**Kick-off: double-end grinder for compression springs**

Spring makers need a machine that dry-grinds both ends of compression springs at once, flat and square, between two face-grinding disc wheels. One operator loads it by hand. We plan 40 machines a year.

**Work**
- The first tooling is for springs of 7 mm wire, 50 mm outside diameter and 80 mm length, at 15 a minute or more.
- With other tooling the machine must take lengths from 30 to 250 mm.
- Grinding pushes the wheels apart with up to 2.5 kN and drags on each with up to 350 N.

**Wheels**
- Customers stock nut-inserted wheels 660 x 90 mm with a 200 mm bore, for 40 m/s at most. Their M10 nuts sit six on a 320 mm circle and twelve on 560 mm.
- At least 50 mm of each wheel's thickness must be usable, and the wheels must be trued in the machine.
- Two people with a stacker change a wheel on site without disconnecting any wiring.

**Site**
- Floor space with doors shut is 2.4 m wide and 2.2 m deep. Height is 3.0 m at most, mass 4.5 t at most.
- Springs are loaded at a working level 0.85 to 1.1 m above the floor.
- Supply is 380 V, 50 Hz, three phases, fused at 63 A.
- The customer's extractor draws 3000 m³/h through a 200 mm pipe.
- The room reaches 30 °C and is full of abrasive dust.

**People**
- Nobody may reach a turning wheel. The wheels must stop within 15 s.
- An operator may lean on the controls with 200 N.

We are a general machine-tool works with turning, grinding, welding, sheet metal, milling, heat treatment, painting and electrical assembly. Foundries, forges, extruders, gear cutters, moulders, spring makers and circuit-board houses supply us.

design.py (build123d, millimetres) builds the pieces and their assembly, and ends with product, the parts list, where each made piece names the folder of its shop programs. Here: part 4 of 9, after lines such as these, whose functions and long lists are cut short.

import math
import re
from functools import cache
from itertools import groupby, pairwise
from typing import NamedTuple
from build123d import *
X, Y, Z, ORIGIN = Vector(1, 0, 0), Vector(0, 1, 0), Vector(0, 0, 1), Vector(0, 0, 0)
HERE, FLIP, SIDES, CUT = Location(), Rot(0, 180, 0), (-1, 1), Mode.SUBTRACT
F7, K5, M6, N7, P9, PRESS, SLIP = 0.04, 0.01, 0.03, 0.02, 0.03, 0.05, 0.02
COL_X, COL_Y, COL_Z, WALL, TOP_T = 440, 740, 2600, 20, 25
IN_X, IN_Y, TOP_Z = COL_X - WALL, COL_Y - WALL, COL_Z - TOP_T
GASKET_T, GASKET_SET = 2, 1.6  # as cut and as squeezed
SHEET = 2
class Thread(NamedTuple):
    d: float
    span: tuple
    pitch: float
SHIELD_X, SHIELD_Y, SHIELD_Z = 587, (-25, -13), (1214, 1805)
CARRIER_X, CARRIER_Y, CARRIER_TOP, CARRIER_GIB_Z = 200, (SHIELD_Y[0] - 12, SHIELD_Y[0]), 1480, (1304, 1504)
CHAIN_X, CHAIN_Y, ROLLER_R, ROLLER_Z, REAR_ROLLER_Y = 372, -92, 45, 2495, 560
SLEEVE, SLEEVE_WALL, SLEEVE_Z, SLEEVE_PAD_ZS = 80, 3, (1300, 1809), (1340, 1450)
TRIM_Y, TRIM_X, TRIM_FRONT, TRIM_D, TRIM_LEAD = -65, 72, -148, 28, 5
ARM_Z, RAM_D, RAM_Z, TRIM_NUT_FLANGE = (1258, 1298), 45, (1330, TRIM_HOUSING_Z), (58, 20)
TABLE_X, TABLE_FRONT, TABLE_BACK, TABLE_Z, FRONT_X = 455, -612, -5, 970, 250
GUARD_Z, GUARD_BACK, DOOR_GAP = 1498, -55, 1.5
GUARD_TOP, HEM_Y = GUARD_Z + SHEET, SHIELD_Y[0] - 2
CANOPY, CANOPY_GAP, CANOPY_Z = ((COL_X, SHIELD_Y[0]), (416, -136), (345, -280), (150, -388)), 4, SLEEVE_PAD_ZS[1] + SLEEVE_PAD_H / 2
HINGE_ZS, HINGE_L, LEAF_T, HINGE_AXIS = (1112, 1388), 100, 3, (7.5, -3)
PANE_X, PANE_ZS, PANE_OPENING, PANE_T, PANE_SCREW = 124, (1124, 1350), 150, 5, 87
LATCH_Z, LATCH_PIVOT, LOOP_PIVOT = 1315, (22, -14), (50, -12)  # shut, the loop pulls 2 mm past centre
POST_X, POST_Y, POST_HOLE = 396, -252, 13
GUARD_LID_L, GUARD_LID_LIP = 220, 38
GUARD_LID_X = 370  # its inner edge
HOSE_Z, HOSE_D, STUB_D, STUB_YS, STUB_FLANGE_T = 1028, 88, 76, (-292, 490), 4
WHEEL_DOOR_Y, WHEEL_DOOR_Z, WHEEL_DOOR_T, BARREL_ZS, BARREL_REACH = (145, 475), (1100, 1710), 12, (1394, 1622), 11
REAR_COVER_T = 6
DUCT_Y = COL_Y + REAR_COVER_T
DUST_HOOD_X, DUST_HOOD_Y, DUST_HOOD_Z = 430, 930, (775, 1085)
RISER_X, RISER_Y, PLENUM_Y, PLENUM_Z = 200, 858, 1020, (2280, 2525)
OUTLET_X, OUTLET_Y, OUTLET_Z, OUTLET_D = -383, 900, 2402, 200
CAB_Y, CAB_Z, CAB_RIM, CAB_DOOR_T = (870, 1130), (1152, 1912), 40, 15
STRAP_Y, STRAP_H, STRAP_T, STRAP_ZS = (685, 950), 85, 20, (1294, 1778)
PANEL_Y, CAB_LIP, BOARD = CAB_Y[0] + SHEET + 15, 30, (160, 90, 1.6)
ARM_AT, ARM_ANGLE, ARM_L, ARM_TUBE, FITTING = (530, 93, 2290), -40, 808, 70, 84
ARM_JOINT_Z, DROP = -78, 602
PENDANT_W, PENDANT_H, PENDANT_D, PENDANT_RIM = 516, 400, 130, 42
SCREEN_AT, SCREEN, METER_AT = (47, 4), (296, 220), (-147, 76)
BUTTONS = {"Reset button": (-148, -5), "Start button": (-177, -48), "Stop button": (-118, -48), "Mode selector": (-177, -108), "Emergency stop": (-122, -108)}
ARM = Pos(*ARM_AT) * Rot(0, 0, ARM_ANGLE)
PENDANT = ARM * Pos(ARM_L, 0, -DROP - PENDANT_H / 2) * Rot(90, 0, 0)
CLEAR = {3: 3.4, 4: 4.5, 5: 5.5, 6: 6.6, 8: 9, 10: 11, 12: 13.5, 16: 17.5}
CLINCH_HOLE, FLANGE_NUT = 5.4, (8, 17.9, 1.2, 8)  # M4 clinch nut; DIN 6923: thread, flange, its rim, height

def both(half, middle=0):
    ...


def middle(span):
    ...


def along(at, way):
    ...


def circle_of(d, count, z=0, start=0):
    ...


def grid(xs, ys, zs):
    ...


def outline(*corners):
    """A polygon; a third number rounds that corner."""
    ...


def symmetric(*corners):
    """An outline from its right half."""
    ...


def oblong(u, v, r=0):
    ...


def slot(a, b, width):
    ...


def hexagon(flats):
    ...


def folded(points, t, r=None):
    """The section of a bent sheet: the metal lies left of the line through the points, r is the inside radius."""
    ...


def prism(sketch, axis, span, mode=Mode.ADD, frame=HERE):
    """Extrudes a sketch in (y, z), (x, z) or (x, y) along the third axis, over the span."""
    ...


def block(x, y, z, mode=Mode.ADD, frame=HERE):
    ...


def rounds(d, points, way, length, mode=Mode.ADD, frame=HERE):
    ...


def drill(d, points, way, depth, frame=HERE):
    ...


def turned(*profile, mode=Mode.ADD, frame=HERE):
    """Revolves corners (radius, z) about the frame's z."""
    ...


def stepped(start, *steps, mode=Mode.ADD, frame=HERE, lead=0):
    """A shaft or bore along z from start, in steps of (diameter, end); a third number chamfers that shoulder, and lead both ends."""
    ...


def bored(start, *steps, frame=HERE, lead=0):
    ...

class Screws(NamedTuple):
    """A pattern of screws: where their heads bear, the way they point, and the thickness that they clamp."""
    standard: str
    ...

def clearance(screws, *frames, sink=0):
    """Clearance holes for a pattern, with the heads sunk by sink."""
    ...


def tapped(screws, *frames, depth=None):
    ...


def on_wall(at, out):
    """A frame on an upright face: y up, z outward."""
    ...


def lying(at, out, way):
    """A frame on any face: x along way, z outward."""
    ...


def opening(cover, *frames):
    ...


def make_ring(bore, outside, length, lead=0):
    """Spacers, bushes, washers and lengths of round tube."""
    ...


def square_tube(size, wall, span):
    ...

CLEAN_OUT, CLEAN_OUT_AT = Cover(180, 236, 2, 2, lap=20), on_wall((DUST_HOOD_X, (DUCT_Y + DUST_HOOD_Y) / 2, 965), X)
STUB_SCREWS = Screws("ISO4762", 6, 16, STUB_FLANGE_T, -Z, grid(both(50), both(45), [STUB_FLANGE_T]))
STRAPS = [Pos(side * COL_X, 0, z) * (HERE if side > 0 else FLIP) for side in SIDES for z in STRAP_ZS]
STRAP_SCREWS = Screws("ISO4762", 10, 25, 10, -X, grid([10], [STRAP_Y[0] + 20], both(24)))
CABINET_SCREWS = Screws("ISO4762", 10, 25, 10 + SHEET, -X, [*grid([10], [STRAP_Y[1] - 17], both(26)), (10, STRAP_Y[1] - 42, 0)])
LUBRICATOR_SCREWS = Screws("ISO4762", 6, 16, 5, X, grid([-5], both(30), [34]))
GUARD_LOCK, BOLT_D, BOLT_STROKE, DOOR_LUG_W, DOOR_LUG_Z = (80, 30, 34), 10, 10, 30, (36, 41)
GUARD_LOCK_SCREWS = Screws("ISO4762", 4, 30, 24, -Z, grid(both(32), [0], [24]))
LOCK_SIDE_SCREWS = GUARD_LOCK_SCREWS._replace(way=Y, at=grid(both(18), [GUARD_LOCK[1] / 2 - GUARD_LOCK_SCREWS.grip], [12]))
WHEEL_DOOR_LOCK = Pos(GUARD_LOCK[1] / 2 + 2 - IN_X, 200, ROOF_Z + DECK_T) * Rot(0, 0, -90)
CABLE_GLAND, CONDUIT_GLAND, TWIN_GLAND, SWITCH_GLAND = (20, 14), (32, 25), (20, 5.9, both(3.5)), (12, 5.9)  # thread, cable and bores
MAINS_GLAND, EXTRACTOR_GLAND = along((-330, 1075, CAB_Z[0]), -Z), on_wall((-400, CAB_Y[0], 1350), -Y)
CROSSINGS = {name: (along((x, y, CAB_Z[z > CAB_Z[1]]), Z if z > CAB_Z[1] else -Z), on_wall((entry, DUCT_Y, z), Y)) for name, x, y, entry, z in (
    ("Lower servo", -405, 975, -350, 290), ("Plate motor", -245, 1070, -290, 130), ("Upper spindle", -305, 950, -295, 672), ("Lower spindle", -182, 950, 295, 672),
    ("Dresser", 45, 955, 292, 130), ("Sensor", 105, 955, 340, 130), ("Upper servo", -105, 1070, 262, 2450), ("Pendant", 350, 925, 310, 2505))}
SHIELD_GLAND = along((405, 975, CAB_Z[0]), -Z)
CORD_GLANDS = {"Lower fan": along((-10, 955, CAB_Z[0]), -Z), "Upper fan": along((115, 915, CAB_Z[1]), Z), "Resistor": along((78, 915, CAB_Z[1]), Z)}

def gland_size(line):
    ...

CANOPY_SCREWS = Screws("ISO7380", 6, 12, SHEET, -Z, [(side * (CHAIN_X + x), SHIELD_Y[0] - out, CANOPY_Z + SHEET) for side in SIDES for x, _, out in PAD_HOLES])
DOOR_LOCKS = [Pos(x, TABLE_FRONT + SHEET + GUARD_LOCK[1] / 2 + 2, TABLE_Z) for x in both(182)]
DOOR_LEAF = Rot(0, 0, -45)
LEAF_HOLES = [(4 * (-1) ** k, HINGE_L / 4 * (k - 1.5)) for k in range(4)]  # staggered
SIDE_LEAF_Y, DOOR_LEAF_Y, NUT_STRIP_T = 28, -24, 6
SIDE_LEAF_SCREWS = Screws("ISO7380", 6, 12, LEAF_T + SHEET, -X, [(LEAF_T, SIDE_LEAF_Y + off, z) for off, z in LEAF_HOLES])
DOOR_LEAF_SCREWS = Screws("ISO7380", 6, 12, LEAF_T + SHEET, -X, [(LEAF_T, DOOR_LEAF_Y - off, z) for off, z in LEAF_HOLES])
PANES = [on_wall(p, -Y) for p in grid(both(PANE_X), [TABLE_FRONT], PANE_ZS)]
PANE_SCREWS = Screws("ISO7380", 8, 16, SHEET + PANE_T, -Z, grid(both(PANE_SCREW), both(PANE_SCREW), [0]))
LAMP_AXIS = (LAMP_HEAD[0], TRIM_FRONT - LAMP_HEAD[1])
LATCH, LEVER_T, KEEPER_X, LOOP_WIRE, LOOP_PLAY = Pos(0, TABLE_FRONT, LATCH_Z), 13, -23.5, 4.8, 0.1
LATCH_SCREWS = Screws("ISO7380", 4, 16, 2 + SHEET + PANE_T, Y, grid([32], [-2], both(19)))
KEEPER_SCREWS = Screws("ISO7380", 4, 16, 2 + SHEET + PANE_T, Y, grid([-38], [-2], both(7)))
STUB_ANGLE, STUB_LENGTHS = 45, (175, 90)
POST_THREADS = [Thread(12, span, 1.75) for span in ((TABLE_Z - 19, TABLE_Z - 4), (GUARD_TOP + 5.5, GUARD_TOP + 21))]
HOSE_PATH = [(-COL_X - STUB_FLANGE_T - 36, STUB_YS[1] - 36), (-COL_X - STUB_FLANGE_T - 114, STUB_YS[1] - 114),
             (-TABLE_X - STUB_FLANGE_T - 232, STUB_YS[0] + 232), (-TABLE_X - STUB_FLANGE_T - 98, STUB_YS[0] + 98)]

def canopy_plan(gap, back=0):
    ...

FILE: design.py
def make_canopy_top():
    """Notched for the chain sleeves, the carrier with its gibs, and the ram; its slots let the lamp's light through, and no finger."""
    span = (CANOPY_Z, CANOPY_Z + SHEET)
    with BuildPart() as part:
        prism(canopy_plan(0, SHIELD_Y[0]), "z", span)
        for x in both(CHAIN_X):
            prism(oblong(both(SLEEVE / 2 + 0.5, x), (CHAIN_Y - SLEEVE / 2 - 0.5, 0), 2 * SLEEVE_WALL), "z", span, CUT)
        prism(oblong(both(CARRIER_X + 36), (CARRIER_Y[0] - 16, 0), 3), "z", span, CUT)
        prism(slot((0, TRIM_Y), (0, 0), RAM_D + 5), "z", span, CUT)
        with BuildSketch(Plane.XY.offset(CANOPY_Z)):
            with Locations(LAMP_AXIS), GridLocations(0, 12, 1, 9):
                SlotOverall(110, 8)
        extrude(amount=SHEET, mode=CUT)
        clearance(CANOPY_SCREWS)
    return part.part


def make_nut_strip():
    with BuildPart() as part:  # backs the sheet behind a hinge
        prism(oblong(both(12), both(HINGE_L / 2), 3), "x", both(NUT_STRIP_T / 2))
        drill(SIDE_LEAF_SCREWS.d, [(-NUT_STRIP_T / 2, *hole) for hole in LEAF_HOLES], X, NUT_STRIP_T)
    return part.part


def make_pane(screws=None):
    with BuildPart() as part:
        prism(oblong(both(PANE_SCREW + 16), both(PANE_SCREW + 16), 6), "z", (-SHEET - PANE_T, -SHEET))
        clearance(PANE_SCREWS)
        if screws:
            clearance(screws, PANES[1 if screws is KEEPER_SCREWS else 3].inverse() * LATCH)
    return part.part


def make_hinge_leaf(fixed):
    """From the guard's right corner: the fixed leaf has the outer knuckles and the pin."""
    knuckles = [(-50, -30.1), (-9.9, 9.9), (30.1, 50)] if fixed else [(-30, -10), (10, 30)]
    frame, reach = (HERE, (5, 44)) if fixed else (DOOR_LEAF, (-36, -4.5))
    with BuildPart() as part:
        prism(oblong(reach, both(HINGE_L / 2), 1), "x", (0, LEAF_T), frame=frame)
        root = (frame * Pos(LEAF_T / 2, 7 if fixed else -6.5, 0)).position
        for span in knuckles:
            rounds(11, [(*HINGE_AXIS, span[0])], Z, span[1] - span[0])
            prism(slot((root.X, root.Y), HINGE_AXIS, LEAF_T - 0.2), "z", span)
        if fixed:
            rounds(6, [(*HINGE_AXIS, -HINGE_L / 2)], Z, HINGE_L)
        else:
            drill(6.1, [(*HINGE_AXIS, -HINGE_L / 2)], Z, HINGE_L)
        clearance(SIDE_LEAF_SCREWS if fixed else DOOR_LEAF_SCREWS, frame)
    return part.part


def make_latch_base():
    with BuildPart() as part:
        prism(oblong((12, 46), both(24), 3), "y", (-2, 0))
        prism(oblong(both(6, LATCH_PIVOT[0]), (LATCH_PIVOT[1] - 6, 0), 2), "z", both(3))
        block((40, 46), (LATCH_PIVOT[1] + LEVER_T / 2, 0), both(5))  # the lever's stop, with its safety catch
        drill(4.1, [(*LATCH_PIVOT, -3)], Z, 6)
        clearance(LATCH_SCREWS)
    return part.part


def make_latch_lever():
    x, y = LATCH_PIVOT
    with BuildPart() as part:
        prism(slot((x, y), (x + 46, y), LEVER_T), "z", both(7))
        block((x - 8, x + 14), both(8, y), both(3.1), CUT)
        rounds(4, [(x, y, -4)], Z, 8)
        prism(slot((x + 46, 0), (x + 112, 0), 11), "y", both(3, y))
        drill(5.1, [(*LOOP_PIVOT, -9)], Z, 18)
    return part.part


def make_latch_loop():
    (x, y), bow = LOOP_PIVOT, KEEPER_X - LOOP_WIRE / 2 - LOOP_PLAY
    with BuildPart() as part:
        with BuildLine() as wire:
            FilletPolyline((x, y, 0), (x, y, 12), (bow, y, 12), (bow, y, -12), (x, y, -12), (x, y, -0.5), radius=4)
        with BuildSketch(Plane((x, y, 0))):
            Circle(LOOP_WIRE / 2)
        sweep(path=wire.line)
        rounds(5, [(x, y, -7.5)], Z, 15)
    return part.part


def make_latch_keeper():
    with BuildPart() as part:
        prism(oblong((-48, -12), both(13), 3), "y", (-2, 0))
        prism(outline((KEEPER_X, -1), (KEEPER_X, -15), (KEEPER_X - 2, -18), (-22, -19, 1), (-14, -1)), "z", both(6))
        clearance(KEEPER_SCREWS)
    return part.part


def make_guard_lid():
    """From the post's axis: the knob clamps it, and its lip laps over the guard's side."""
    wall = TABLE_X - POST_X + 0.3
    with BuildPart() as part:
        prism(folded([(GUARD_LID_X - POST_X, 0), (wall, 0), (wall, -GUARD_LID_LIP)], SHEET), "y", both(GUARD_LID_L / 2))
        for turn in (HERE, Rot(180, 0, 0)):  # its inner corners keep clear of the canopy
            prism(canopy_plan(2 * CANOPY_GAP), "z", both(SHEET), CUT, turn * Pos(-POST_X, -POST_Y, 0))
        drill(POST_HOLE, [ORIGIN], Z, SHEET)
    return part.part


def make_guard_post():
    """Its spigot centres the side's flange, the roof and the lid."""
    foot, head = POST_THREADS
    with BuildPart() as part:
        stepped(foot.span[0], (foot.d, foot.span[1]), (9.4, TABLE_Z), (18, GUARD_Z - SHEET), (POST_HOLE - 0.3, GUARD_TOP + SHEET - 0.5, 0.5),
                (9.4, head.span[0]), (head.d, head.span[1]), lead=1.2)
    return part.part


def make_guard_knob():
    with BuildPart() as part:
        turned((0, 0), (25, 0), (22, 28, 4), (0, 28))
        bored(0, (12, 23))
    return part.part


def make_stub_flange():
    with BuildPart() as part:
        prism(oblong(both(65), both(56), 5), "z", (0, STUB_FLANGE_T))
        bored(0, (STUB_D - 6, STUB_FLANGE_T))
        clearance(STUB_SCREWS)
    return part.part


def make_stub_pipe(length):
    """Mitred where it meets its flange."""
    with BuildPart() as part:
        stepped(-STUB_D, (STUB_D, length))
        bored(-STUB_D, (STUB_D - 2 * SHEET, length))
        block(both(150), both(150), (-150, 0), CUT, Rot(0, -STUB_ANGLE, 0))
    return part.part

def make_air_hose():
    with BuildLine() as line:
        FilletPolyline(*HOSE_PATH, radius=170)
    path = Wire(line.edges())
    ribs = round(path.length / 12)
    stations = [Plane(origin=path @ (k / (2 * ribs)), x_dir=Z, z_dir=path % (k / (2 * ribs))) for k in range(2 * ribs + 1)]
    with BuildPart() as part:
        for r, mode in ((STUB_D / 2 + 1.5, Mode.ADD), (STUB_D / 2, CUT)):
            loft([Face(Wire.make_circle(r + (k % 2) * ((HOSE_D - STUB_D) / 2 - 1.5), plane)) for k, plane in enumerate(stations)], ruled=True, mode=mode, clean=False)
    return part.part


# ---------------------------------------------------------------- wheel door, lubricator

WHEEL_DOOR_AXIS = (-COL_X - BARREL_REACH, WHEEL_DOOR_Y[1] + BARREL_REACH)
CAB_DOOR_X = COL_X - 2 * BARREL_REACH
CAB_DOOR_AXIS = (CAB_DOOR_X + BARREL_REACH, CAB_Y[1] + BARREL_REACH)
CAB_BARREL_ZS = both(250, middle(CAB_Z))
WHEEL_DOOR_LATCH = on_wall((-COL_X - WHEEL_DOOR_T, WHEEL_DOOR_Y[0] + 55, middle(WHEEL_DOOR_Z)), -X)
CAB_LOCKS = [on_wall((CAB_RIM - COL_X + 30, CAB_Y[1] + CAB_DOOR_T, z), Y) for z in CAB_BARREL_ZS]
LATCH_REACHES, LATCH_THREAD = (WHEEL_DOOR_T + WALL, CAB_DOOR_T + SHEET), Thread(20, (-WHEEL_DOOR_T, 0), 1.5)
TONGUE_T, PUMP_PIVOT = 4, (-48, 0, 32)
BOLT_COLLAR, LUG_REACH, HOOK_REACH = (16, 20), DOOR_LOCKS[0].position.Y - TABLE_FRONT - SHEET, WHEEL_DOOR_LOCK.position.X + COL_X
PUMP_OUTLETS = [along((-16, 52, z), Y) for z in (8, -10)]


def make_wheel_door():
    with BuildPart() as part:
        prism(oblong(WHEEL_DOOR_Y, WHEEL_DOOR_Z, 15), "x", (-COL_X - WHEEL_DOOR_T, -COL_X))
        drill(LATCH_THREAD.d, [ORIGIN], -Z, WHEEL_DOOR_T, WHEEL_DOOR_LATCH)
    return part.part


def make_barrel_hinge(pin):
    """One half of a weld-on hinge, its welding edge toward +x."""
    span = (-60, 0) if pin else (0, 60)
    with BuildPart() as part:
        stepped(span[0], (18, span[1]), lead=1.5)
        block((0, BARREL_REACH), both(2), (span[0] + 2, span[1] - 2))
        if pin:
            stepped(0, (10, 30))
        else:
            bored(0, (10.1, 32))
    return part.part


def make_latch_housing(snap):
    """Holds a quarter turn's two stops and its detent. It is screwed into a thick door, or snapped into a hole with two flats."""
    r = LATCH_THREAD.d / 2
    with BuildPart() as part:
        stepped(LATCH_THREAD.span[0], (LATCH_THREAD.d, 0), (28, 4))
        if snap:
            prism(symmetric((r - 0.5, -SHEET - 5), (r + 0.7, -SHEET)), "y", both(2.5))
            for y in both(r):
                block(both(r), both(1.5, y), LATCH_THREAD.span, CUT)
        bored(LATCH_THREAD.span[0], (14.1, 4))
    return part.part


def make_latch_handle(reach):
    with BuildPart() as part:
        stepped(-reach - 16, (8, -reach), (14, 4), (24, 8), (16, 20))
        prism(slot((0, -24), (0, 24), 12), "z", (16, 26))
    return part.part


def make_lock_insert(reach):
    """Only a 5 mm double-bit key turns it."""
    with BuildPart() as part:  # DIN 43668
        stepped(-reach - 16, (8, -reach), (14, 4), (22, 9))
        bored(1, (9.5, 9))
        block(both(1.5), both(6.5), (1, 9), CUT)
        stepped(1, (5, 8))
    return part.part


def make_latch_tongue(reach):
    with BuildPart() as part:
        prism(slot((0, 0), (36, 0), 20), "z", (-reach - TONGUE_T, -reach))
        stepped(-reach, (20, LATCH_THREAD.span[0] - 0.2))
        bored(-reach - TONGUE_T, (8.2, -reach), (14.1, 0))
    return part.part


def make_guard_lock():
    length, width, height = GUARD_LOCK
    with BuildPart() as part:
        prism(oblong(both(length / 2), both(width / 2), 3), "z", (0, GUARD_LOCK_SCREWS.grip))
        prism(oblong(both(24), both(width / 2), 3), "z", (0, height))
        bored(BOLT_COLLAR[0] - BOLT_STROKE, (BOLT_D + 4.2, BOLT_COLLAR[1]), (BOLT_D + 0.1, height))
        clearance(GUARD_LOCK_SCREWS)
        clearance(LOCK_SIDE_SCREWS, sink=width - LOCK_SIDE_SCREWS.grip)
    return part.part


def make_lock_bolt():
    with BuildPart() as part:
        stepped(BOLT_COLLAR[0], (BOLT_D + 4, BOLT_COLLAR[1]), (BOLT_D, GUARD_LOCK[2] + BOLT_STROKE - 1), lead=1)
    return part.part


def make_door_lug(reach, hook=False):
    """From the bolt's axis to the door at -y. A hook is open at the side from which its lock is fitted."""
    with BuildPart() as part:
        prism(symmetric((DOOR_LUG_W / 2, -reach), (DOOR_LUG_W / 2, 15, 5)), "z", DOOR_LUG_Z)
        if hook:
            prism(slot((0, 0), (-DOOR_LUG_W, 0), BOLT_D + 2), "z", DOOR_LUG_Z, CUT)
        else:
            bored(DOOR_LUG_Z[0], (BOLT_D + 2, DOOR_LUG_Z[1]))
    return part.part


def make_lubricator():
    x, _, z = PUMP_PIVOT
    with BuildPart() as part:
        prism(oblong(both(40), (-20, 44), 4), "x", (-LUBRICATOR_SCREWS.grip, 0))
        prism(oblong((-84, -2), both(42), 8), "z", (-22, 20))
        prism(oblong((-80, -6), both(38), 12), "z", (-125, -22))
        stepped(20, (28, 28), (34, 40), lead=1, frame=Pos(-60, 24, 0))  # filler neck and cap
        prism(oblong((x - 8, x + 8), (15, z + 8), 4), "y", (-34, -26))
        rounds(8, [(x, -26, z)], Y, 12)
        rounds(14, [(x, -15.8, z)], Y, 3)
        for port in PUMP_OUTLETS:
            prism(hexagon(10), "z", (-12, 0), frame=port)
            drill(4, [ORIGIN], -Z, 10, port)
        clearance(LUBRICATOR_SCREWS)
    return part.part


def make_pump_lever():
    x, _, z = PUMP_PIVOT
    with BuildPart() as part:
        prism(slot((x, z), (x + 40, z + 46), 16), "y", (-25.9, -15.9))
        drill(8.1, [(x, -26, z)], Y, 12)
    return part.part


# ---------------------------------------------------------------- extraction

RISER_SCREWS = Screws("ISO7380", 6, 10, SHEET, -Y, grid(both(RISER_X + 18), [DUCT_Y + SHEET], (1200, 1980, 2220)))
DUST_HOOD_LINE = [(DUCT_Y, DUST_HOOD_Z[0]), (835, DUST_HOOD_Z[0]), (DUST_HOOD_Y, 850), (DUST_HOOD_Y, DUST_HOOD_Z[1]), (DUCT_Y, DUST_HOOD_Z[1])]
RISER_FOOT = DUST_HOOD_Z[1] + GASKET_SET
RISER_LINE = [(RISER_Y, RISER_FOOT), (RISER_Y, PLENUM_Z[0] - 160), (PLENUM_Y, PLENUM_Z[0]), (PLENUM_Y, PLENUM_Z[1]), (DUCT_Y + SHEET, PLENUM_Z[1])]


def make_dust_hood():
    with BuildPart() as part:
        prism(folded(DUST_HOOD_LINE, SHEET), "x", (SHEET - DUST_HOOD_X, DUST_HOOD_X - REAR_COVER_T))
        block(both(RISER_X - SHEET), (DUCT_Y, RISER_Y - SHEET), both(5, DUST_HOOD_Z[1]), CUT)
    return part.part


def make_dust_hood_end():
    with BuildPart() as part:
        prism(outline(*DUST_HOOD_LINE), "x", both(SHEET / 2))
    return part.part


def make_clean_out_end():
    """The swarf that settles in the hood is taken out here."""
    with BuildPart() as part:
        prism(outline(*DUST_HOOD_LINE), "x", (DUST_HOOD_X - REAR_COVER_T, DUST_HOOD_X))
        opening(CLEAN_OUT, CLEAN_OUT_AT)
    return part.part


def make_riser_front():
    with BuildPart() as part:
        prism(oblong(both(RISER_X + 32), (DUST_HOOD_Z[1], PLENUM_Z[1])), "y", (DUCT_Y, DUCT_Y + SHEET))
        clearance(RISER_SCREWS)
    return part.part


def make_riser_back():
    with BuildPart() as part:
        prism(folded(RISER_LINE, SHEET), "x", both(RISER_X - SHEET))
    return part.part


def make_riser_side(outlet):
    with BuildPart() as part:
        prism(outline(*RISER_LINE, (DUCT_Y + SHEET, RISER_FOOT)), "x", both(SHEET / 2))
        if outlet:
            drill(OUTLET_D, [(-SHEET, OUTLET_Y, OUTLET_Z)], X, 2 * SHEET)
    return part.part


def make_riser_gasket():
    span = (DUST_HOOD_Z[1], DUST_HOOD_Z[1] + GASKET_T)
    with BuildPart() as part:
        prism(symmetric((RISER_X + 12, RISER_Y + 12, 6), (RISER_X + 12, DUCT_Y + SHEET), (RISER_X - SHEET, DUCT_Y + SHEET), (RISER_X - SHEET, RISER_Y - SHEET)), "z", span)
    return part.part


def make_outlet_pipe():
    return make_ring(OUTLET_D, OUTLET_D + 2 * SHEET, -OUTLET_X - RISER_X - 6)


def make_outlet_flange():
    with BuildPart() as part:
        stepped(0, (290, 6))
        bored(0, (OUTLET_D, 6))
        drill(9, circle_of(250, 6, 0, 15), Z, 6)
    return part.part


# ---------------------------------------------------------------- cabinet

class Device(NamedTuple):
    """A unit on the mounting panel, with so many terminals below and above, or only below."""
    w: float
    h: float
    d: float
    poles: int = 0
    sides: tuple = SIDES

    @property
    def terminals(self):
        return [(k + 0.5) * self.w / self.poles - self.w / 2 for k in range(self.poles)]

    @property
    def mouth(self):
        return min(8, 0.6 * self.w / self.poles)

    @property
    def level(self):
        return 0.45 * self.d

    @property
    def screws(self):
        """Those that hold a drive."""
        return Screws("ISO4762", 5, 10, 4, -Z, grid([0], both(self.h / 2 + 10), [4]))


# What the mounting panel carries
PANEL = on_wall((0, PANEL_Y + 3, middle(CAB_Z)), Y)
PANEL_SCREWS = Screws("ISO4762", 8, 12, 3, -Z, grid(both(350), both(320), [0]))
RAIL_X, RAIL_L, RAIL_YS = -107, 364, (275, 100, -70, -225)
RAILS = [PANEL * Pos(RAIL_X, y, 0) for y in RAIL_YS]
RAIL_SCREWS = Screws("ISO7380", 5, 6, 1, -Z, grid(both(170), [0], [1]))
BELOW = (-1,)
DRIVES = {"Servo amplifier": Device(80, 172, 170, 8), "Inverter": Device(80, 172, 170, 9), "Spindle inverter": Device(120, 232, 130, 12)}
DRIVE_PLACES = {"Servo amplifier": [Pos(x, 205, 0) for x in (160, 330)], "Inverter": [Pos(245, 205, 0)], "Spindle inverter": [Pos(x, -106, 0) for x in (305, 182)]}
DEVICES = {"End clamp": Device(8, 44, 35), "Motor breaker": Device(45, 90, 78, 3), "Line contactor": Device(45, 85, 100, 4), "Fuse holder": Device(18, 80, 64, 1), "Current transformer": Device(40, 70, 58, 4, BELOW),
           "Speed controller": Device(45, 90, 90, 10, BELOW), "Power supply": Device(40, 90, 100, 5, BELOW), "Reversing relay": Device(36, 80, 75, 6, BELOW),
           "Run capacitor": Device(22, 70, 58, 2, BELOW), "Safety relay": Device(45, 100, 114, 10), "Controller": Device(125, 90, 75, 20), "Board carrier": Device(BOARD[0] + 2, BOARD[1], 20),
           "Mains terminals": Device(24, 56, 54, 2), "Roof terminals": Device(68, 52, 48, 13), "Signal terminals": Device(312, 52, 48, 60)}
RAIL_ROWS = [["End clamp", *row, "End clamp"] for row in (
    ["Power supply", "Speed controller", "Reversing relay", "Roof terminals"] + ["Motor breaker"] * 3,
    ["Fuse holder"] * 3 + ["Run capacitor"] * 2 + ["Safety relay"] * 2 + ["Line contactor"] * 2 + ["Current transformer"],
    ["Board carrier", "Controller", "Safety relay"],
    ["Signal terminals", "Mains terminals"])]
ON_RAILS = [(name, rail, RAILS[rail] * Pos(sum(widths[:k]) + (widths[k] - sum(widths)) / 2, 0, 0))
            for rail, row in enumerate(RAIL_ROWS) for widths in [[DEVICES[name].w for name in row]] for k, name in enumerate(row)]
TERMINAL_DEPTH, TERMINAL_INSET, BREAKER = 10, 6, DEVICES["Motor breaker"]
BUSBAR_FEED = grid(BREAKER.terminals, [BREAKER.h / 2 + 21], [BREAKER.level + 12])
BOARD_SCREWS = Screws("ISO4762", 3, 10, BOARD[2], -Z, grid(both(BOARD[0] / 2 - 5), both(BOARD[1] / 2 - 5), [BOARD[2]]))
ON_CARRIER = Pos(0, 0, DEVICES["Board carrier"].d)
WIRE_DUCT, DUCT_SLOTS, DUCT_MIDDLE, DUCT_ROWS = 40, 20, 15, (-170, 0, 170)
DRIVE_ROWS = (-260, 55, 335)  # the tied bundles below, between and above the drives
CROSS_DUCTS = [PANEL * Pos(RAIL_X, DUCT_MIDDLE + y, 0) for y in DUCT_ROWS]
SIDE_DUCTS, SIDE_DUCT_L = [CROSS_DUCTS[1] * Rot(0, 0, turn) * Pos(0, (RAIL_L + WIRE_DUCT) / 2, 0) for turn in both(90)], 2 * DUCT_ROWS[-1] + WIRE_DUCT
DUCT_SCREWS = Screws("ISO7380", 5, 6, 2, -Z, grid(both(150), [0], [2]))
EARTH_BAR, EARTH_BAR_T = PANEL * Pos(198, -305, 0), 6
EARTH_BAR_SCREWS = Screws("ISO4762", 5, 10, EARTH_BAR_T, -Z, grid(both(95), [0], [EARTH_BAR_T]))
EARTH_TERMINALS = Screws("ISO7380", 5, 6, 1, -Z, grid(range(-81, 82, 18), [0], [EARTH_BAR_T + 1]))
# On the shell by the hinges, on the door, on the shell by the bar, and in the column
EARTH_STUDS = [along((COL_X - SHEET, 1070, 1290), -X), along((340, CAB_Y[1] + CAB_DOOR_T - SHEET, 1290), -Y), along((SHEET - COL_X, 915, 1230), X), along((-IN_X, 695, 150), X)]
RESISTOR, RESISTOR_SIZE = Pos(-150, 945, CAB_Z[1]), (260, 120, 100)  # on the roof, it takes the wheels' energy as they are braked
RESISTOR_SCREWS = Screws("ISO7380", 4, 12, 2 + SHEET, -Z, grid(both(RESISTOR_SIZE[0] / 2 + 10), both(45), [2]))
RESISTOR_LEAD = along((RESISTOR_SIZE[0] / 2 + 20, -30, 75), X)
# RJ45 sockets: the controller's two, and a drive's bus in, bus out and encoder
CONTROLLER_SOCKETS = [Pos(x, 0, DEVICES["Controller"].d) for x in both(40)]
DRIVE_SOCKETS = [Pos(-12, 15, 170), Pos(12, 15, 170), lying((0, -72, 140), -Y, X)]
# Place and nets of each header of the interface board; no two have as many pins
COMMANDS = [f"{head}_{command}" for head in ("UPPER", "LOWER") for command in ("RUN", "GRIND", "DRESS")]
SENSORS, HEADER_Y = ["DRESSER_PARKED", "DRESSER_OUT", "TRIM_ZERO", "PEDAL"], 37
HEADERS = {"J1": (25, HEADER_Y, ["+24V", "0V", "+24S", "0V"]),
           "J2": (-42, HEADER_Y, [f"Y{k}" for k in range(8)]),
           "J3": (55, HEADER_Y, [*[f"X{k}" for k in range(len(SENSORS))], "0V"]),
           "J4": (-50.5, -HEADER_Y, [*COMMANDS, "0V"]),
           "J5": (-13, -HEADER_Y, ["UPPER_BRAKE", "0V", "LOWER_BRAKE", "0V", "LAMP", "0V"]),
           "J6": (37.5, -HEADER_Y, [net for sensor in SENSORS for net in ("+24F", sensor, "0V")]),
           "J7": (0, HEADER_Y, ["EXTRACTOR_1", "EXTRACTOR_2"])}
MAIN_SWITCH, FILTER_FAN = on_wall((-COL_X, 1050, 1535), -X), on_wall((-COL_X, 1050, 1250), -X)
MAIN_SWITCH_TERMINALS = [grid((-18, 0, 18), [y], [-42]) for y in both(35)]
MAIN_SWITCH_SCREWS = Screws("ISO7380", 4, 12, 4 + SHEET, -Z, grid(both(44), both(46), [4]))
# The drives lose 900 W. The side's fan feeds them from below, and the door's blows 440 m3/h on their fronts and out by the hinges: the air warms by 6 K
DOOR_FAN, OUTLET_FILTER = (on_wall((x, CAB_Y[1] + CAB_DOOR_T, z), Y) for x, z in ((-180, 1520), (190, 1720)))
FAN_CUTOUT, OUTLET_CUTOUT, DOOR_FAN_SIZE, DOOR_FAN_MOUTH = (100, 120), (292, 292), (300, 130), 250
DOOR_FAN_SCREWS, DOOR_FAN_LEAD = Screws("ISO7380", 5, 12, SHEET, Z, grid(both(130), both(130), [-SHEET])), along((-100, -40, -14), -X)
# A line reactor on the right wall holds each spindle inverter's supply to 22 A
REACTOR, REACTOR_SIZE = on_wall((COL_X + CAB_Y[0] - PANEL_Y, 1042, 1540), -X), (150, 150, 90)
REACTOR_SCREWS = PANEL_SCREWS._replace(at=grid([0], both(REACTOR_SIZE[1] / 2 + 15), [PANEL_SCREWS.grip]))
REACTOR_TERMINALS = [grid([side * 40 + x for x in (-15, 0, 15)], [REACTOR_SIZE[1] / 2 + 30], [REACTOR_SIZE[2] - 30]) for side in SIDES]


def make_cabinet_strap():
    with BuildPart() as part:
        prism(oblong(STRAP_Y, both(STRAP_H / 2), 4), "x", (0, STRAP_T))
        clearance(STRAP_SCREWS, sink=10)
        clearance(CABINET_SCREWS, sink=10)
    return part.part


def cabinet_line():
    return [(CAB_RIM - COL_X, CAB_Y[1]), (-COL_X, CAB_Y[1]), (-COL_X, CAB_Y[0]), (COL_X, CAB_Y[0]), (COL_X, CAB_Y[1]), (COL_X - CAB_RIM, CAB_Y[1])]


def make_cabinet_shell():
    with BuildPart() as part:
        prism(folded(cabinet_line(), SHEET), "z", (CAB_Z[0] + SHEET, CAB_Z[1] - SHEET))
        clearance(CABINET_SCREWS, *STRAPS)
        prism(oblong(both(34), both(36), 2), "z", (-SHEET, 0), CUT, MAIN_SWITCH)
        drill(CLINCH_HOLE, MAIN_SWITCH_SCREWS.at, -Z, MAIN_SWITCH_SCREWS.grip, MAIN_SWITCH)
        drill(CABLE_GLAND[0] + 0.5, [ORIGIN], -Z, SHEET, EXTRACTOR_GLAND)
        prism(oblong(*[both(size / 2) for size in FAN_CUTOUT], 2), "z", (-SHEET, 0), CUT, FILTER_FAN)
    return part.part


def make_cabinet_end(floor):
    """Floor or roof, with a lip for the door's seal."""
    z, inward = (CAB_Z[0], 1) if floor else (CAB_Z[1], -1)
    span, root = (z, z + inward * SHEET), CAB_Y[1] - 4 * SHEET
    with BuildPart() as part:
        prism(oblong(both(COL_X), CAB_Y, 2 * SHEET), "z", span)
        block(both(COL_X - CAB_RIM + SHEET), (root, CAB_Y[1]), span, CUT)
        prism(folded([(root, z), (CAB_Y[1], z), (CAB_Y[1], z + inward * CAB_LIP)][::inward], SHEET), "x", both(COL_X - CAB_RIM - 0.2))
        for name, (gland, _) in CROSSINGS.items():
            if gland.position.Z == z:
                drill(gland_size(name)[0] + 0.5, [ORIGIN], -Z, SHEET, gland)
        drill(CABLE_GLAND[0] + 0.5, [gland.position for gland in CORD_GLANDS.values() if gland.position.Z == z], Z * inward, SHEET)
        if floor:
            drill(CONDUIT_GLAND[0] + 0.5, [SHIELD_GLAND.position, MAINS_GLAND.position], Z, SHEET)
        else:
            drill(CLINCH_HOLE, RESISTOR_SCREWS.at, -Z, RESISTOR_SCREWS.grip, RESISTOR)
    return part.part


def make_cabinet_door():
    face = CAB_Y[1] + CAB_DOOR_T
    with BuildPart() as part:
        prism(folded([(CAB_DOOR_X, CAB_Y[1]), (CAB_DOOR_X, face), (-CAB_DOOR_X, face), (-CAB_DOOR_X, CAB_Y[1])], SHEET), "z", (CAB_Z[0] + 2 * SHEET + 1, CAB_Z[1] - 2 * SHEET - 1))
        for side, z in zip(SIDES, CAB_Z):
            prism(folded([(CAB_Y[1], z), (face, z), (face, z - side * 20)][::-side], SHEET), "x", both(CAB_DOOR_X - 2 * SHEET - 1))
        with BuildSketch(*[Plane(lock) for lock in CAB_LOCKS]):
            Circle(LATCH_THREAD.d / 2 + 0.1)
            Rectangle(2 * LATCH_THREAD.d, LATCH_THREAD.d - 2.8, mode=Mode.INTERSECT)
        extrude(amount=-SHEET, mode=CUT)
        prism(oblong(*[both(size / 2) for size in OUTLET_CUTOUT], 2), "z", (-SHEET, 0), CUT, OUTLET_FILTER)
        drill(DOOR_FAN_MOUTH, [ORIGIN], -Z, SHEET, DOOR_FAN)
        clearance(DOOR_FAN_SCREWS, DOOR_FAN)
    return part.part


def make_door_seal():
    """Drawn as the shut door squeezes it."""
    span = (CAB_Y[1] - 0.3, CAB_Y[1] + CAB_DOOR_T - SHEET)
    with BuildPart() as part:
        for inset, mode in ((4, Mode.ADD), (16, CUT)):
            prism(oblong(both(CAB_DOOR_X - inset), (CAB_Z[0] + 4 + inset, CAB_Z[1] - 4 - inset), 20 - inset), "y", span, mode)
    return part.part


def make_earth_stud():
    with BuildPart() as part:
        stepped(0, (12, 2), (6, 16))
    return part.part


def make_earth_bar():
    with BuildPart() as part:
        prism(oblong(both(7.5), (0, EARTH_BAR_T)), "x", both(103))
        clearance(EARTH_BAR_SCREWS)
        tapped(EARTH_TERMINALS)
    return part.part


def make_panel_boss():
    return make_ring(PANEL_SCREWS.d, 20, PANEL_Y - CAB_Y[0] - SHEET)


def make_mounting_panel():
    with BuildPart() as part:
        prism(oblong(both(370), both(340), 5), "z", (-PANEL_SCREWS.grip, 0))
        clearance(PANEL_SCREWS)
        tapped(RAIL_SCREWS, *[PANEL.inverse() * rail for rail in RAILS])
        tapped(DUCT_SCREWS, *[PANEL.inverse() * duct for duct in CROSS_DUCTS + SIDE_DUCTS])
        tapped(EARTH_BAR_SCREWS, PANEL.inverse() * EARTH_BAR)
        for name, drive in DRIVES.items():
            tapped(drive.screws, *DRIVE_PLACES[name])
    return part.part


def make_din_rail():
    with BuildPart() as part:  # EN 60715, 35 x 7.5
        prism(symmetric((13.5, 0), (13.5, 6.5), (17.5, 6.5), (17.5, 7.5), (12.5, 7.5), (12.5, 1)), "x", both(RAIL_L / 2 - 1))
        clearance(RAIL_SCREWS)
    return part.part


def on_rail(device, *side):
    """A housing with this side view, on a foot that snaps over the rail."""
    prism(symmetric((17.55, 7.5), (17.55, 6.45), (17, 6.45), (18.5, 3), (device.h / 2, 3), *side), "x", both(device.w / 2 - 0.1))


def terminals(device, shoulder):
    """Mouths for the wires, and the wells of their screws."""
    with Locations(*grid(device.terminals, [side * device.h / 2 for side in device.sides], [device.level])):
        Box(device.mouth, 2 * TERMINAL_DEPTH, device.mouth, mode=CUT)
    drill(0.9 * device.mouth, grid(device.terminals, [side * (device.h / 2 - TERMINAL_INSET) for side in device.sides], [shoulder]), -Z, 4)


def rj45(*frames):
    """Jacks to IEC 60603-7, each with its comb of contacts."""
    for frame in frames:
        block(both(6), both(4.2), (-14, 0), CUT, frame)
        block(both(4), (-4.2, -1), (-14, -1), frame=frame)


def make_rail_device(name):
    _, h, d, poles, _ = device = DEVICES[name]
    with BuildPart() as part:
        on_rail(device, (h / 2, 0.65 * d), (h / 4, 0.65 * d), (h / 4, d))
        if poles:
            terminals(device, 0.65 * d)
        if name == "Motor breaker":
            stepped(d, (30, d + 3))
            prism(slot((0, -11), (0, 11), 7), "z", (d, d + 14))
        elif name == "Controller":
            rj45(*CONTROLLER_SOCKETS)
    return part.part


def make_comb_busbar():
    """Feeds the three breakers from its own three terminals; their box terminals clamp its pins."""
    w, top, level = BREAKER.w, BREAKER.h / 2, BREAKER.level
    with BuildPart() as part:
        block(both(1.5 * w - 1), (top, top + 12), both(10, level))
        block(both(w / 2), (top, top + 30), both(12, level))
        for x in [x + k * w for k in (-1, 0, 1) for x in BREAKER.terminals]:
            block(both(BREAKER.mouth / 2 - 0.1, x), (top - TERMINAL_DEPTH + 0.1, top), both(BREAKER.mouth / 2, level))
        drill(8, BUSBAR_FEED, -Z, 14)
    return part.part


def make_board_carrier():
    w, h, d, *_ = carrier = DEVICES["Board carrier"]
    with BuildPart() as part:
        on_rail(carrier, (h / 2, d))
        for across, high in ((2, 10), (10, 2)):
            block(both(w / 2 - across), both(h / 2 - high), (d - 9, d), CUT)
        tapped(BOARD_SCREWS, ON_CARRIER, depth=11)
    return part.part


def make_interface_board():
    with BuildPart() as part:
        prism(oblong(both(BOARD[0] / 2), both(BOARD[1] / 2)), "z", (0, BOARD[2]))
        drill(3.2, BOARD_SCREWS.at, -Z, BOARD[2])
    return part.part


def make_wire_duct(length, branches=()):
    """Slotted duct 40 x 60; its fingers are broken out where another duct or a bundle meets it."""
    r = WIRE_DUCT / 2
    with BuildPart() as part:
        prism(symmetric((r, 0), (r, 52), (r - 2.5, 54), (r - 2.5, 56), (r - 1.2, 57), (r - 1.2, 58.5), (r - 4, 58.5), (r - 4, 53), (r - 1.8, 51), (r - 1.8, DUCT_SCREWS.grip)), "x", both(length / 2))
        with Locations((0, 0, 40)), GridLocations(DUCT_SLOTS, 0, length // DUCT_SLOTS - 1, 1):
            Box(12, WIRE_DUCT, 60, mode=CUT)
        for x in branches:
            block(both(r, x), (-r, 0), (DUCT_SCREWS.grip, 60), CUT)
        for x in both(DRIVE_ROWS[1] - DUCT_MIDDLE) if branches else ():
            block(both(r, x), (0, r), (DUCT_SCREWS.grip, 60), CUT)
        clearance(DUCT_SCREWS)
    return part.part


def make_duct_cover(length):
    r = WIRE_DUCT / 2
    with BuildPart() as part:
        prism(symmetric((r - 1.15, 58.5), (r - 1.15, 56.9), (r - 2.4, 55.9), (r - 1.1, 54.5), (r, 54.5), (r, 60)), "x", both(length / 2))
    return part.part


def make_drive(name):
    """Mains terminals above, motor terminals below, and fins at the back; those on the bus have its sockets under the display."""
    width, h, d, *_ = drive = DRIVES[name]
    with BuildPart() as part:
        prism(oblong(both(width / 2), both(h / 2 + 18), 3), "z", (0, drive.screws.grip))
        prism(symmetric((h / 2, 0), (h / 2, 0.55 * d), (h / 2 - 14, 0.55 * d), (h / 2 - 14, d, 6)), "x", both(width / 2))
        with Locations((0, 0, 26)), GridLocations(9, 0, width // 9 - 1, 1):
            Box(6, h, 36, mode=CUT)
        terminals(drive, 0.55 * d)
        block(both(26), (38, 56), (d - 1, d), CUT)
        if name != "Spindle inverter":
            rj45(*DRIVE_SOCKETS)
        clearance(drive.screws)
    return part.part


def make_brake_resistor():
    length, width, height = RESISTOR_SIZE
    with BuildPart() as part:
        prism(oblong(both(length / 2 + 20), both(width / 2), 4), "z", (0, 2))
        prism(symmetric((width / 2, 0), (width / 2, height, 5)), "x", both(length / 2))
        with Locations((0, 0, height)), GridLocations(16, 0, 15, 1):  # vents
            Box(8, width - 20, 6, mode=CUT)
        rounds(22, [ORIGIN], -Z, 20, frame=RESISTOR_LEAD)
        clearance(RESISTOR_SCREWS)
    return part.part


def make_main_switch():
    with BuildPart() as part:
        prism(oblong(both(54), both(56), 6), "z", (0, 4))
        prism(oblong(both(33), both(35), 3), "z", (-60, 0))
        bored(-30, (12.1, 4))
        for side, mouths in zip(SIDES, MAIN_SWITCH_TERMINALS):
            drill(8, mouths, -Y * side, TERMINAL_DEPTH)
        clearance(MAIN_SWITCH_SCREWS)
    return part.part


def make_main_switch_handle():
    with BuildPart() as part:
        stepped(-29.9, (12, 4), (40, 10))
        prism(slot((0, -34), (0, 22), 16), "z", (10, 24))
    return part.part


def louvres(half_w, half_h, face):
    for k in range(int(2 * half_h / 12.5) + 1):
        y = half_h - 12.5 * k
        prism(outline((y, face), (y - 8, face + 6), (y - 8, face)), "x", both(half_w))


def make_filter_fan(cutout, depth):
    """A fan or outlet filter that snaps into its cutout."""
    w, h = (size / 2 - 0.2 for size in cutout)
    with BuildPart() as part:
        prism(oblong(both(w + 16), both(h + 16), 5), "z", (0, 4))
        prism(oblong(both(w), both(h), 3), "z", (-depth, 0))
        prism(symmetric((w, -SHEET - 6), (w + 0.8, -SHEET)), "y", both(h / 2))
        louvres(w + 2, h + 2, 4)
    return part.part


def make_door_fan():
    half, depth = DOOR_FAN_SIZE[0] / 2, DOOR_FAN_SIZE[1]
    with BuildPart() as part:
        prism(oblong(both(half), both(half), 10), "z", (0, depth))
        louvres(half - 15, half - 15, depth)
        block(both(12), both(-DOOR_FAN_LEAD.position.Z), (-25, 0), frame=lying(DOOR_FAN_LEAD.position, -X, Y))  # terminals
        tapped(DOOR_FAN_SCREWS)
    return part.part


def make_line_reactor():
    """Three coils on one core, with the terminals on top."""
    w, h, d = REACTOR_SIZE
    with BuildPart() as part:
        prism(oblong(both(w / 2), both(h / 2 + 28), 4), "z", (0, REACTOR_SCREWS.grip))
        for y in both(h / 2 - 13):
            block(both(w / 2), both(13, y), (0, d - 15))
        for x in (-w / 3, 0, w / 3):
            prism(oblong(both(w / 6 - 2, x), (15, d), 10), "y", both(h / 2 - 26))
        for mouths in REACTOR_TERMINALS:
            block(both(25, mouths[1][0]), (h / 2, h / 2 + 30), (d - 45, d - 15))
            drill(8, mouths, -Y, TERMINAL_DEPTH)
        clearance(REACTOR_SCREWS)
    return part.part


# ---------------------------------------------------------------- pendant and foot switch

WALL_JOINT_SCREWS = Screws("ISO4762", 10, 30, 12, -X, grid([COL_X - ARM_AT[0] + 12], both(56), both(30, ARM_JOINT_Z - 42)))
ARM_PASSAGE = (COL_X - ARM_AT[0], 0, ARM_JOINT_Z - 54)
SOCKET, DROP_TUBE = (52, 116), (-62, -DROP + 62)
ARM_SET_SCREWS = Screws("ISO4762", 6, 8, 0, Z, grid((72, 100), [0], [-ARM_TUBE / 2 - 8]))
DROP_SCREWS = Screws("ISO4762", 6, 12, (FITTING - ARM_TUBE) / 2 - 1, -Y, grid([0], [FITTING / 2 - 1], both(12)))  # the pendant hangs on them in shear
ELBOW = ARM * Pos(ARM_L, 0, 0)
ELBOW_SOCKET, COUPLING_SOCKET = Pos(0, 0, DROP_TUBE[0] - 24), Pos(0, 0, DROP_TUBE[1] + 26)
SWIVEL_SCREWS = Screws("ISO4762", 6, 16, 6, Z, circle_of(66, 4, -DROP - 6, 45))
PENDANT_WALL, PENDANT_LEDGE = 6, 14
INNER_W, INNER_H = PENDANT_W / 2 - PENDANT_RIM, PENDANT_H / 2 - PENDANT_RIM
PENDANT_SCREWS = Screws("ISO7380", 4, 8, SHEET, -Z, grid(both(INNER_W - 30), both(INNER_H - 7), [SHEET]))
PENDANT_STUDS = PENDANT_SCREWS._replace(length=10, grip=PENDANT_WALL + 1 - SHEET, at=[(x, y, 0) for x, y, _ in PENDANT_SCREWS.at])  # behind the front panel
SIDE_RAIL_SCREWS, SIDE_RAIL_STUDS = (row._replace(at=grid(both(INNER_W - 7), [0], [row.at[0][2]])) for row in (PENDANT_SCREWS, PENDANT_STUDS))  # both panels tie the side rails
HANDLE_SCREWS = Screws("ISO4762", 6, 16, PENDANT_WALL, X, grid([-PENDANT_WALL], both(113), [15]))
HANDLES = [PENDANT * Rot(0, 0, turn) * Pos(PENDANT_W / 2, 0, 0) for turn in (180, 0)]
BUTTON_TERMINALS, METER_TERMINALS, SCREEN_TERMINALS = grid(both(4), both(4), [-45]), grid(both(8), [0], [-48]), grid(both(2.5, -100), [40], [-42])
SCREEN_SOCKET = lying((-60, 60, -42), -Z, X)
PEDAL_PIVOT, PEDAL_W = (-42, 20), 62


def make_wall_joint():
    wall, low = COL_X - ARM_AT[0], ARM_JOINT_Z - 84
    with BuildPart() as part:
        turned((0, low), (FITTING / 2 - 8, low), (FITTING / 2, low + 12), (FITTING / 2, ARM_JOINT_Z), (0, ARM_JOINT_Z))
        block((wall, 0), both(34), (low + 6, ARM_JOINT_Z - 4))
        prism(oblong(both(70), both(44, ARM_JOINT_Z - 42), 8), "x", (wall, wall + WALL_JOINT_SCREWS.grip))
        bored(ARM_JOINT_Z - 76, (56, ARM_JOINT_Z - 32), (66.2, ARM_JOINT_Z - 23.9), (60.1, ARM_JOINT_Z))
        drill(38, [ARM_PASSAGE], X, -wall)
        clearance(WALL_JOINT_SCREWS)
    return part.part


def tube_socket(span, axis):
    """The arm's screws push its tube against the far wall; the drop tube's draw it against the near one."""
    seat, room = ARM_TUBE / 2, ARM_TUBE / 2 + 0.6
    prism(oblong(both((seat + room) / 2), (-room, seat), 5), axis, span, CUT)


def make_arm_swivel():
    with BuildPart() as part:
        stepped(ARM_JOINT_Z - 31.9, (66, ARM_JOINT_Z - 24), (60, ARM_JOINT_Z), (FITTING, FITTING / 2 - 2))
        prism(oblong(both(FITTING / 2 - 1), both(FITTING / 2), 8), "x", (0, SOCKET[1]))
        tube_socket(SOCKET, "x")
        bored(ARM_JOINT_Z - 70, (44, 22))
        drill(40, [ORIGIN], X, SOCKET[0])
        tapped(ARM_SET_SCREWS)
    return part.part


def make_arm_tube(span):
    with BuildPart() as part:
        square_tube(ARM_TUBE, 3, span)
    return part.part


def make_drop_tube():
    with BuildPart() as part:
        add(make_arm_tube(DROP_TUBE))
        tapped(DROP_SCREWS, ELBOW_SOCKET, COUPLING_SOCKET)
    return part.part


def make_arm_elbow():
    half, low = FITTING / 2, DROP_TUBE[0] - 48
    with BuildPart() as part:
        prism(outline((-SOCKET[1], -half), (-half, -half, 8), (-half, low), (half, low), (half, -18, 30), (-18, half, 30), (-SOCKET[1], half)), "y", both(half - 1))
        tube_socket((-SOCKET[1], -SOCKET[0]), "x")
        tube_socket((low, DROP_TUBE[0]), "z")
        prism(outline((-SOCKET[0], -25), (-25, -25), (-25, DROP_TUBE[0]), (25, DROP_TUBE[0]), (25, -22), (-22, 25), (-SOCKET[0], 25)), "y", both(25), CUT)
        tapped(ARM_SET_SCREWS, Rot(0, 0, 180))
        clearance(DROP_SCREWS, ELBOW_SOCKET)
    return part.part


def make_pendant_coupling():
    with BuildPart() as part:
        prism(oblong(both(FITTING / 2 + 2), both(FITTING / 2 - 1), 8), "z", (DROP_TUBE[1] - 12, DROP_TUBE[1] + 54))
        stepped(-DROP + 14, (82, -DROP + 24), (76, -DROP + 28), (82, -DROP + 38), (76, DROP_TUBE[1] - 12))
        tube_socket((DROP_TUBE[1], DROP_TUBE[1] + 54), "z")
        bored(-DROP + 14, (56.1, -DROP + 40), (64.2, -DROP + 48.1), (44, DROP_TUBE[1]))
        clearance(DROP_SCREWS, COUPLING_SOCKET)
    return part.part


def make_pendant_swivel():
    with BuildPart() as part:
        stepped(-DROP, (88, -DROP + 13.9), (56, -DROP + 40), (64, -DROP + 48))
        bored(-DROP, (44, -DROP + 48))
        tapped(SWIVEL_SCREWS, depth=12)
    return part.part


def make_pendant_rail(half, screws=None):
    """A length of the frame's extrusion along y, its outside at x = 0; ledges carry the two panels."""
    deep, rim, t = PENDANT_D / 2, PENDANT_RIM, PENDANT_WALL
    corners = [(0, deep, 8), (-rim, deep), (-rim, deep - SHEET), (-rim - PENDANT_LEDGE, deep - SHEET), (-rim - PENDANT_LEDGE, deep - t - 1), (-t, deep - t - 1, 3)]
    with BuildPart() as part:
        prism(outline(*corners, *[(c[0], -c[1], *c[2:]) for c in reversed(corners)]), "y", both(half))
        if half == INNER_H:
            for y in both(half):
                block((-rim - PENDANT_LEDGE, -rim), both(PENDANT_LEDGE, y), both(deep), CUT)
            clearance(HANDLE_SCREWS)
            holes = [(x - PENDANT_W / 2, y) for x, y, _ in SIDE_RAIL_SCREWS.at if x > 0]
        else:
            holes = [(y - PENDANT_H / 2, x) for x, y, _ in PENDANT_SCREWS.at if y > 0]
        for side, d in zip(SIDES, (PENDANT_SCREWS.d, CLEAR[PENDANT_STUDS.d])):
            drill(d, [(*hole, side * deep) for hole in holes], -Z * side, deep)
        if screws:
            drill(44, [ORIGIN], -X, t)
            clearance(screws, Rot(0, 90, 0) * Pos(0, 0, DROP))
    return part.part


def make_pendant_corner():
    """Its two tongues are driven into the rails."""
    deep, rim, t = PENDANT_D / 2, PENDANT_RIM, PENDANT_WALL
    with BuildPart() as part:
        prism(outline((0, 0), (rim, 0), (rim, rim, 8), (0, rim)), "z", both(deep + 1))
        block((4, rim - t - 3), (-20, 0), both(deep - t - 1 + PRESS / 2))
        block((-20, 0), (4, rim - t - 3), both(deep - t - 1 + PRESS / 2))
    return part.part


def make_pendant_panel(front):
    with BuildPart() as part:
        prism(oblong(both(INNER_W - 0.3), both(INNER_H - 0.3), 1), "z", (0, SHEET))
        if front:
            block(both(SCREEN[0] / 2 - 10, SCREEN_AT[0]), both(SCREEN[1] / 2 - 10, SCREEN_AT[1]), (0, SHEET), CUT)
            block(both(34.2, METER_AT[0]), both(34.2, METER_AT[1]), (0, SHEET), CUT)  # meter cutout 68
            drill(22.5, [(*at, 0) for at in BUTTONS.values()], Z, SHEET)  # 22 mm devices
        else:
            clearance(PENDANT_SCREWS)
            clearance(SIDE_RAIL_SCREWS)
    return part.part


def make_pendant_handle():
    with BuildPart() as part:
        rounds(20, [(40, -142, 15)], Y, 284)
        for y in both(113):
            prism(oblong(both(13, y), both(8, 15), 4), "x", (0, 40))
        tapped(HANDLE_SCREWS)
    return part.part


def panel_body(w, h, depth):
    """The part of an instrument behind the panel, with a catch on two sides."""
    block(both(w / 2), both(h / 2), (-depth, SHEET))
    prism(symmetric((w / 2, -6), (w / 2 + 0.8, 0)), "y", both(h / 4))

def make_touch_screen():
    w, h = SCREEN
    with BuildPart() as part:
        prism(symmetric((0, -h / 2 - 5, 3000), (w / 2, -h / 2, 5), (w / 2, h / 2, 5)), "z", (SHEET, SHEET + 7))
        block(both(108), both(62), (SHEET + 3, SHEET + 7), CUT)
        drill(4, grid([116], [10 + 12 * k for k in range(4)], [SHEET + 7]), -Z, 1)  # status lights
        for seam in (-82, 86):
            block(both(w / 2), both(1, seam), (SHEET + 6, SHEET + 7), CUT)
        panel_body(w - 20.4, h - 20.4, 42)
        drill(3, SCREEN_TERMINALS, Z, TERMINAL_DEPTH)
        rj45(SCREEN_SOCKET)
    return part.part


def make_ammeter():
    with BuildPart() as part:
        prism(oblong(both(38), both(40), 3), "z", (SHEET, SHEET + 9))
        prism(outline((-32, -34), (12, -34), (32, -14), (32, 34), (-32, 34)), "z", (SHEET + 7, SHEET + 9), CUT)
        with Locations((26, -28, SHEET + 7)):
            with PolarLocations(51, 7, 90, 90, endpoint=True):  # a tick for each 5 A
                Box(7, 1, 0.6, mode=CUT)
            with PolarLocations(26, 1, 180):  # pointer
                Box(40, 1.2, 2)
        panel_body(68, 68, 48)
        drill(3, METER_TERMINALS, Z, TERMINAL_DEPTH)
    return part.part


def make_button(name):
    with BuildPart() as part:
        turned((0, -45), (11.15, -45), (11.15, -4), (11.8, 0), (11.15, 0), (11.15, SHEET), (15, SHEET), (15, SHEET + 8, 2), (0, SHEET + 8))
        drill(3, BUTTON_TERMINALS, Z, TERMINAL_DEPTH)
        if name == "Emergency stop":
            turned((0, 10), (10, 10), (10, 20), (20, 20), (20, 32, 8), (0, 32))
        elif name == "Mode selector":
            prism(slot((-7, -7), (7, 7), 7), "z", (10, 24))
        else:
            stepped(9, (23, 14), lead=1)
    return part.part


def make_foot_switch():
    half = PEDAL_W / 2 + 4
    with BuildPart() as part:
        prism(oblong(both(half + 3), (-178, 0), 6), "z", (0, 4))
        prism(outline((-12, 4), (-12, 72, 14), (-160, 104), (-160, 99), (-112, 84, 10), (-95, 30), (-95, 4)), "x", both(half))
        prism(outline((-30, 4), (-30, 72), (-161, 101), (-161, 4)), "x", both(half - 3), CUT)
        drill(6.1, [(-half, *PEDAL_PIVOT)], X, 2 * half)
    return part.part


def make_pedal():
    y, z = PEDAL_PIVOT
    with BuildPart() as part:
        prism(outline((y + 8, z - 6), (y + 8, z + 8, 4), (-172, z + 12, 5), (-172, z - 4)), "x", both(PEDAL_W / 2))
        rounds(6, [(-PEDAL_W / 2 - 4, y, z)], X, PEDAL_W + 8)
    return part.part


# ---------------------------------------------------------------- what holds cables and oil lines

BRIDGE_H, BRIDGE_T, TIE_MOUNT_H = 20, 10, 5
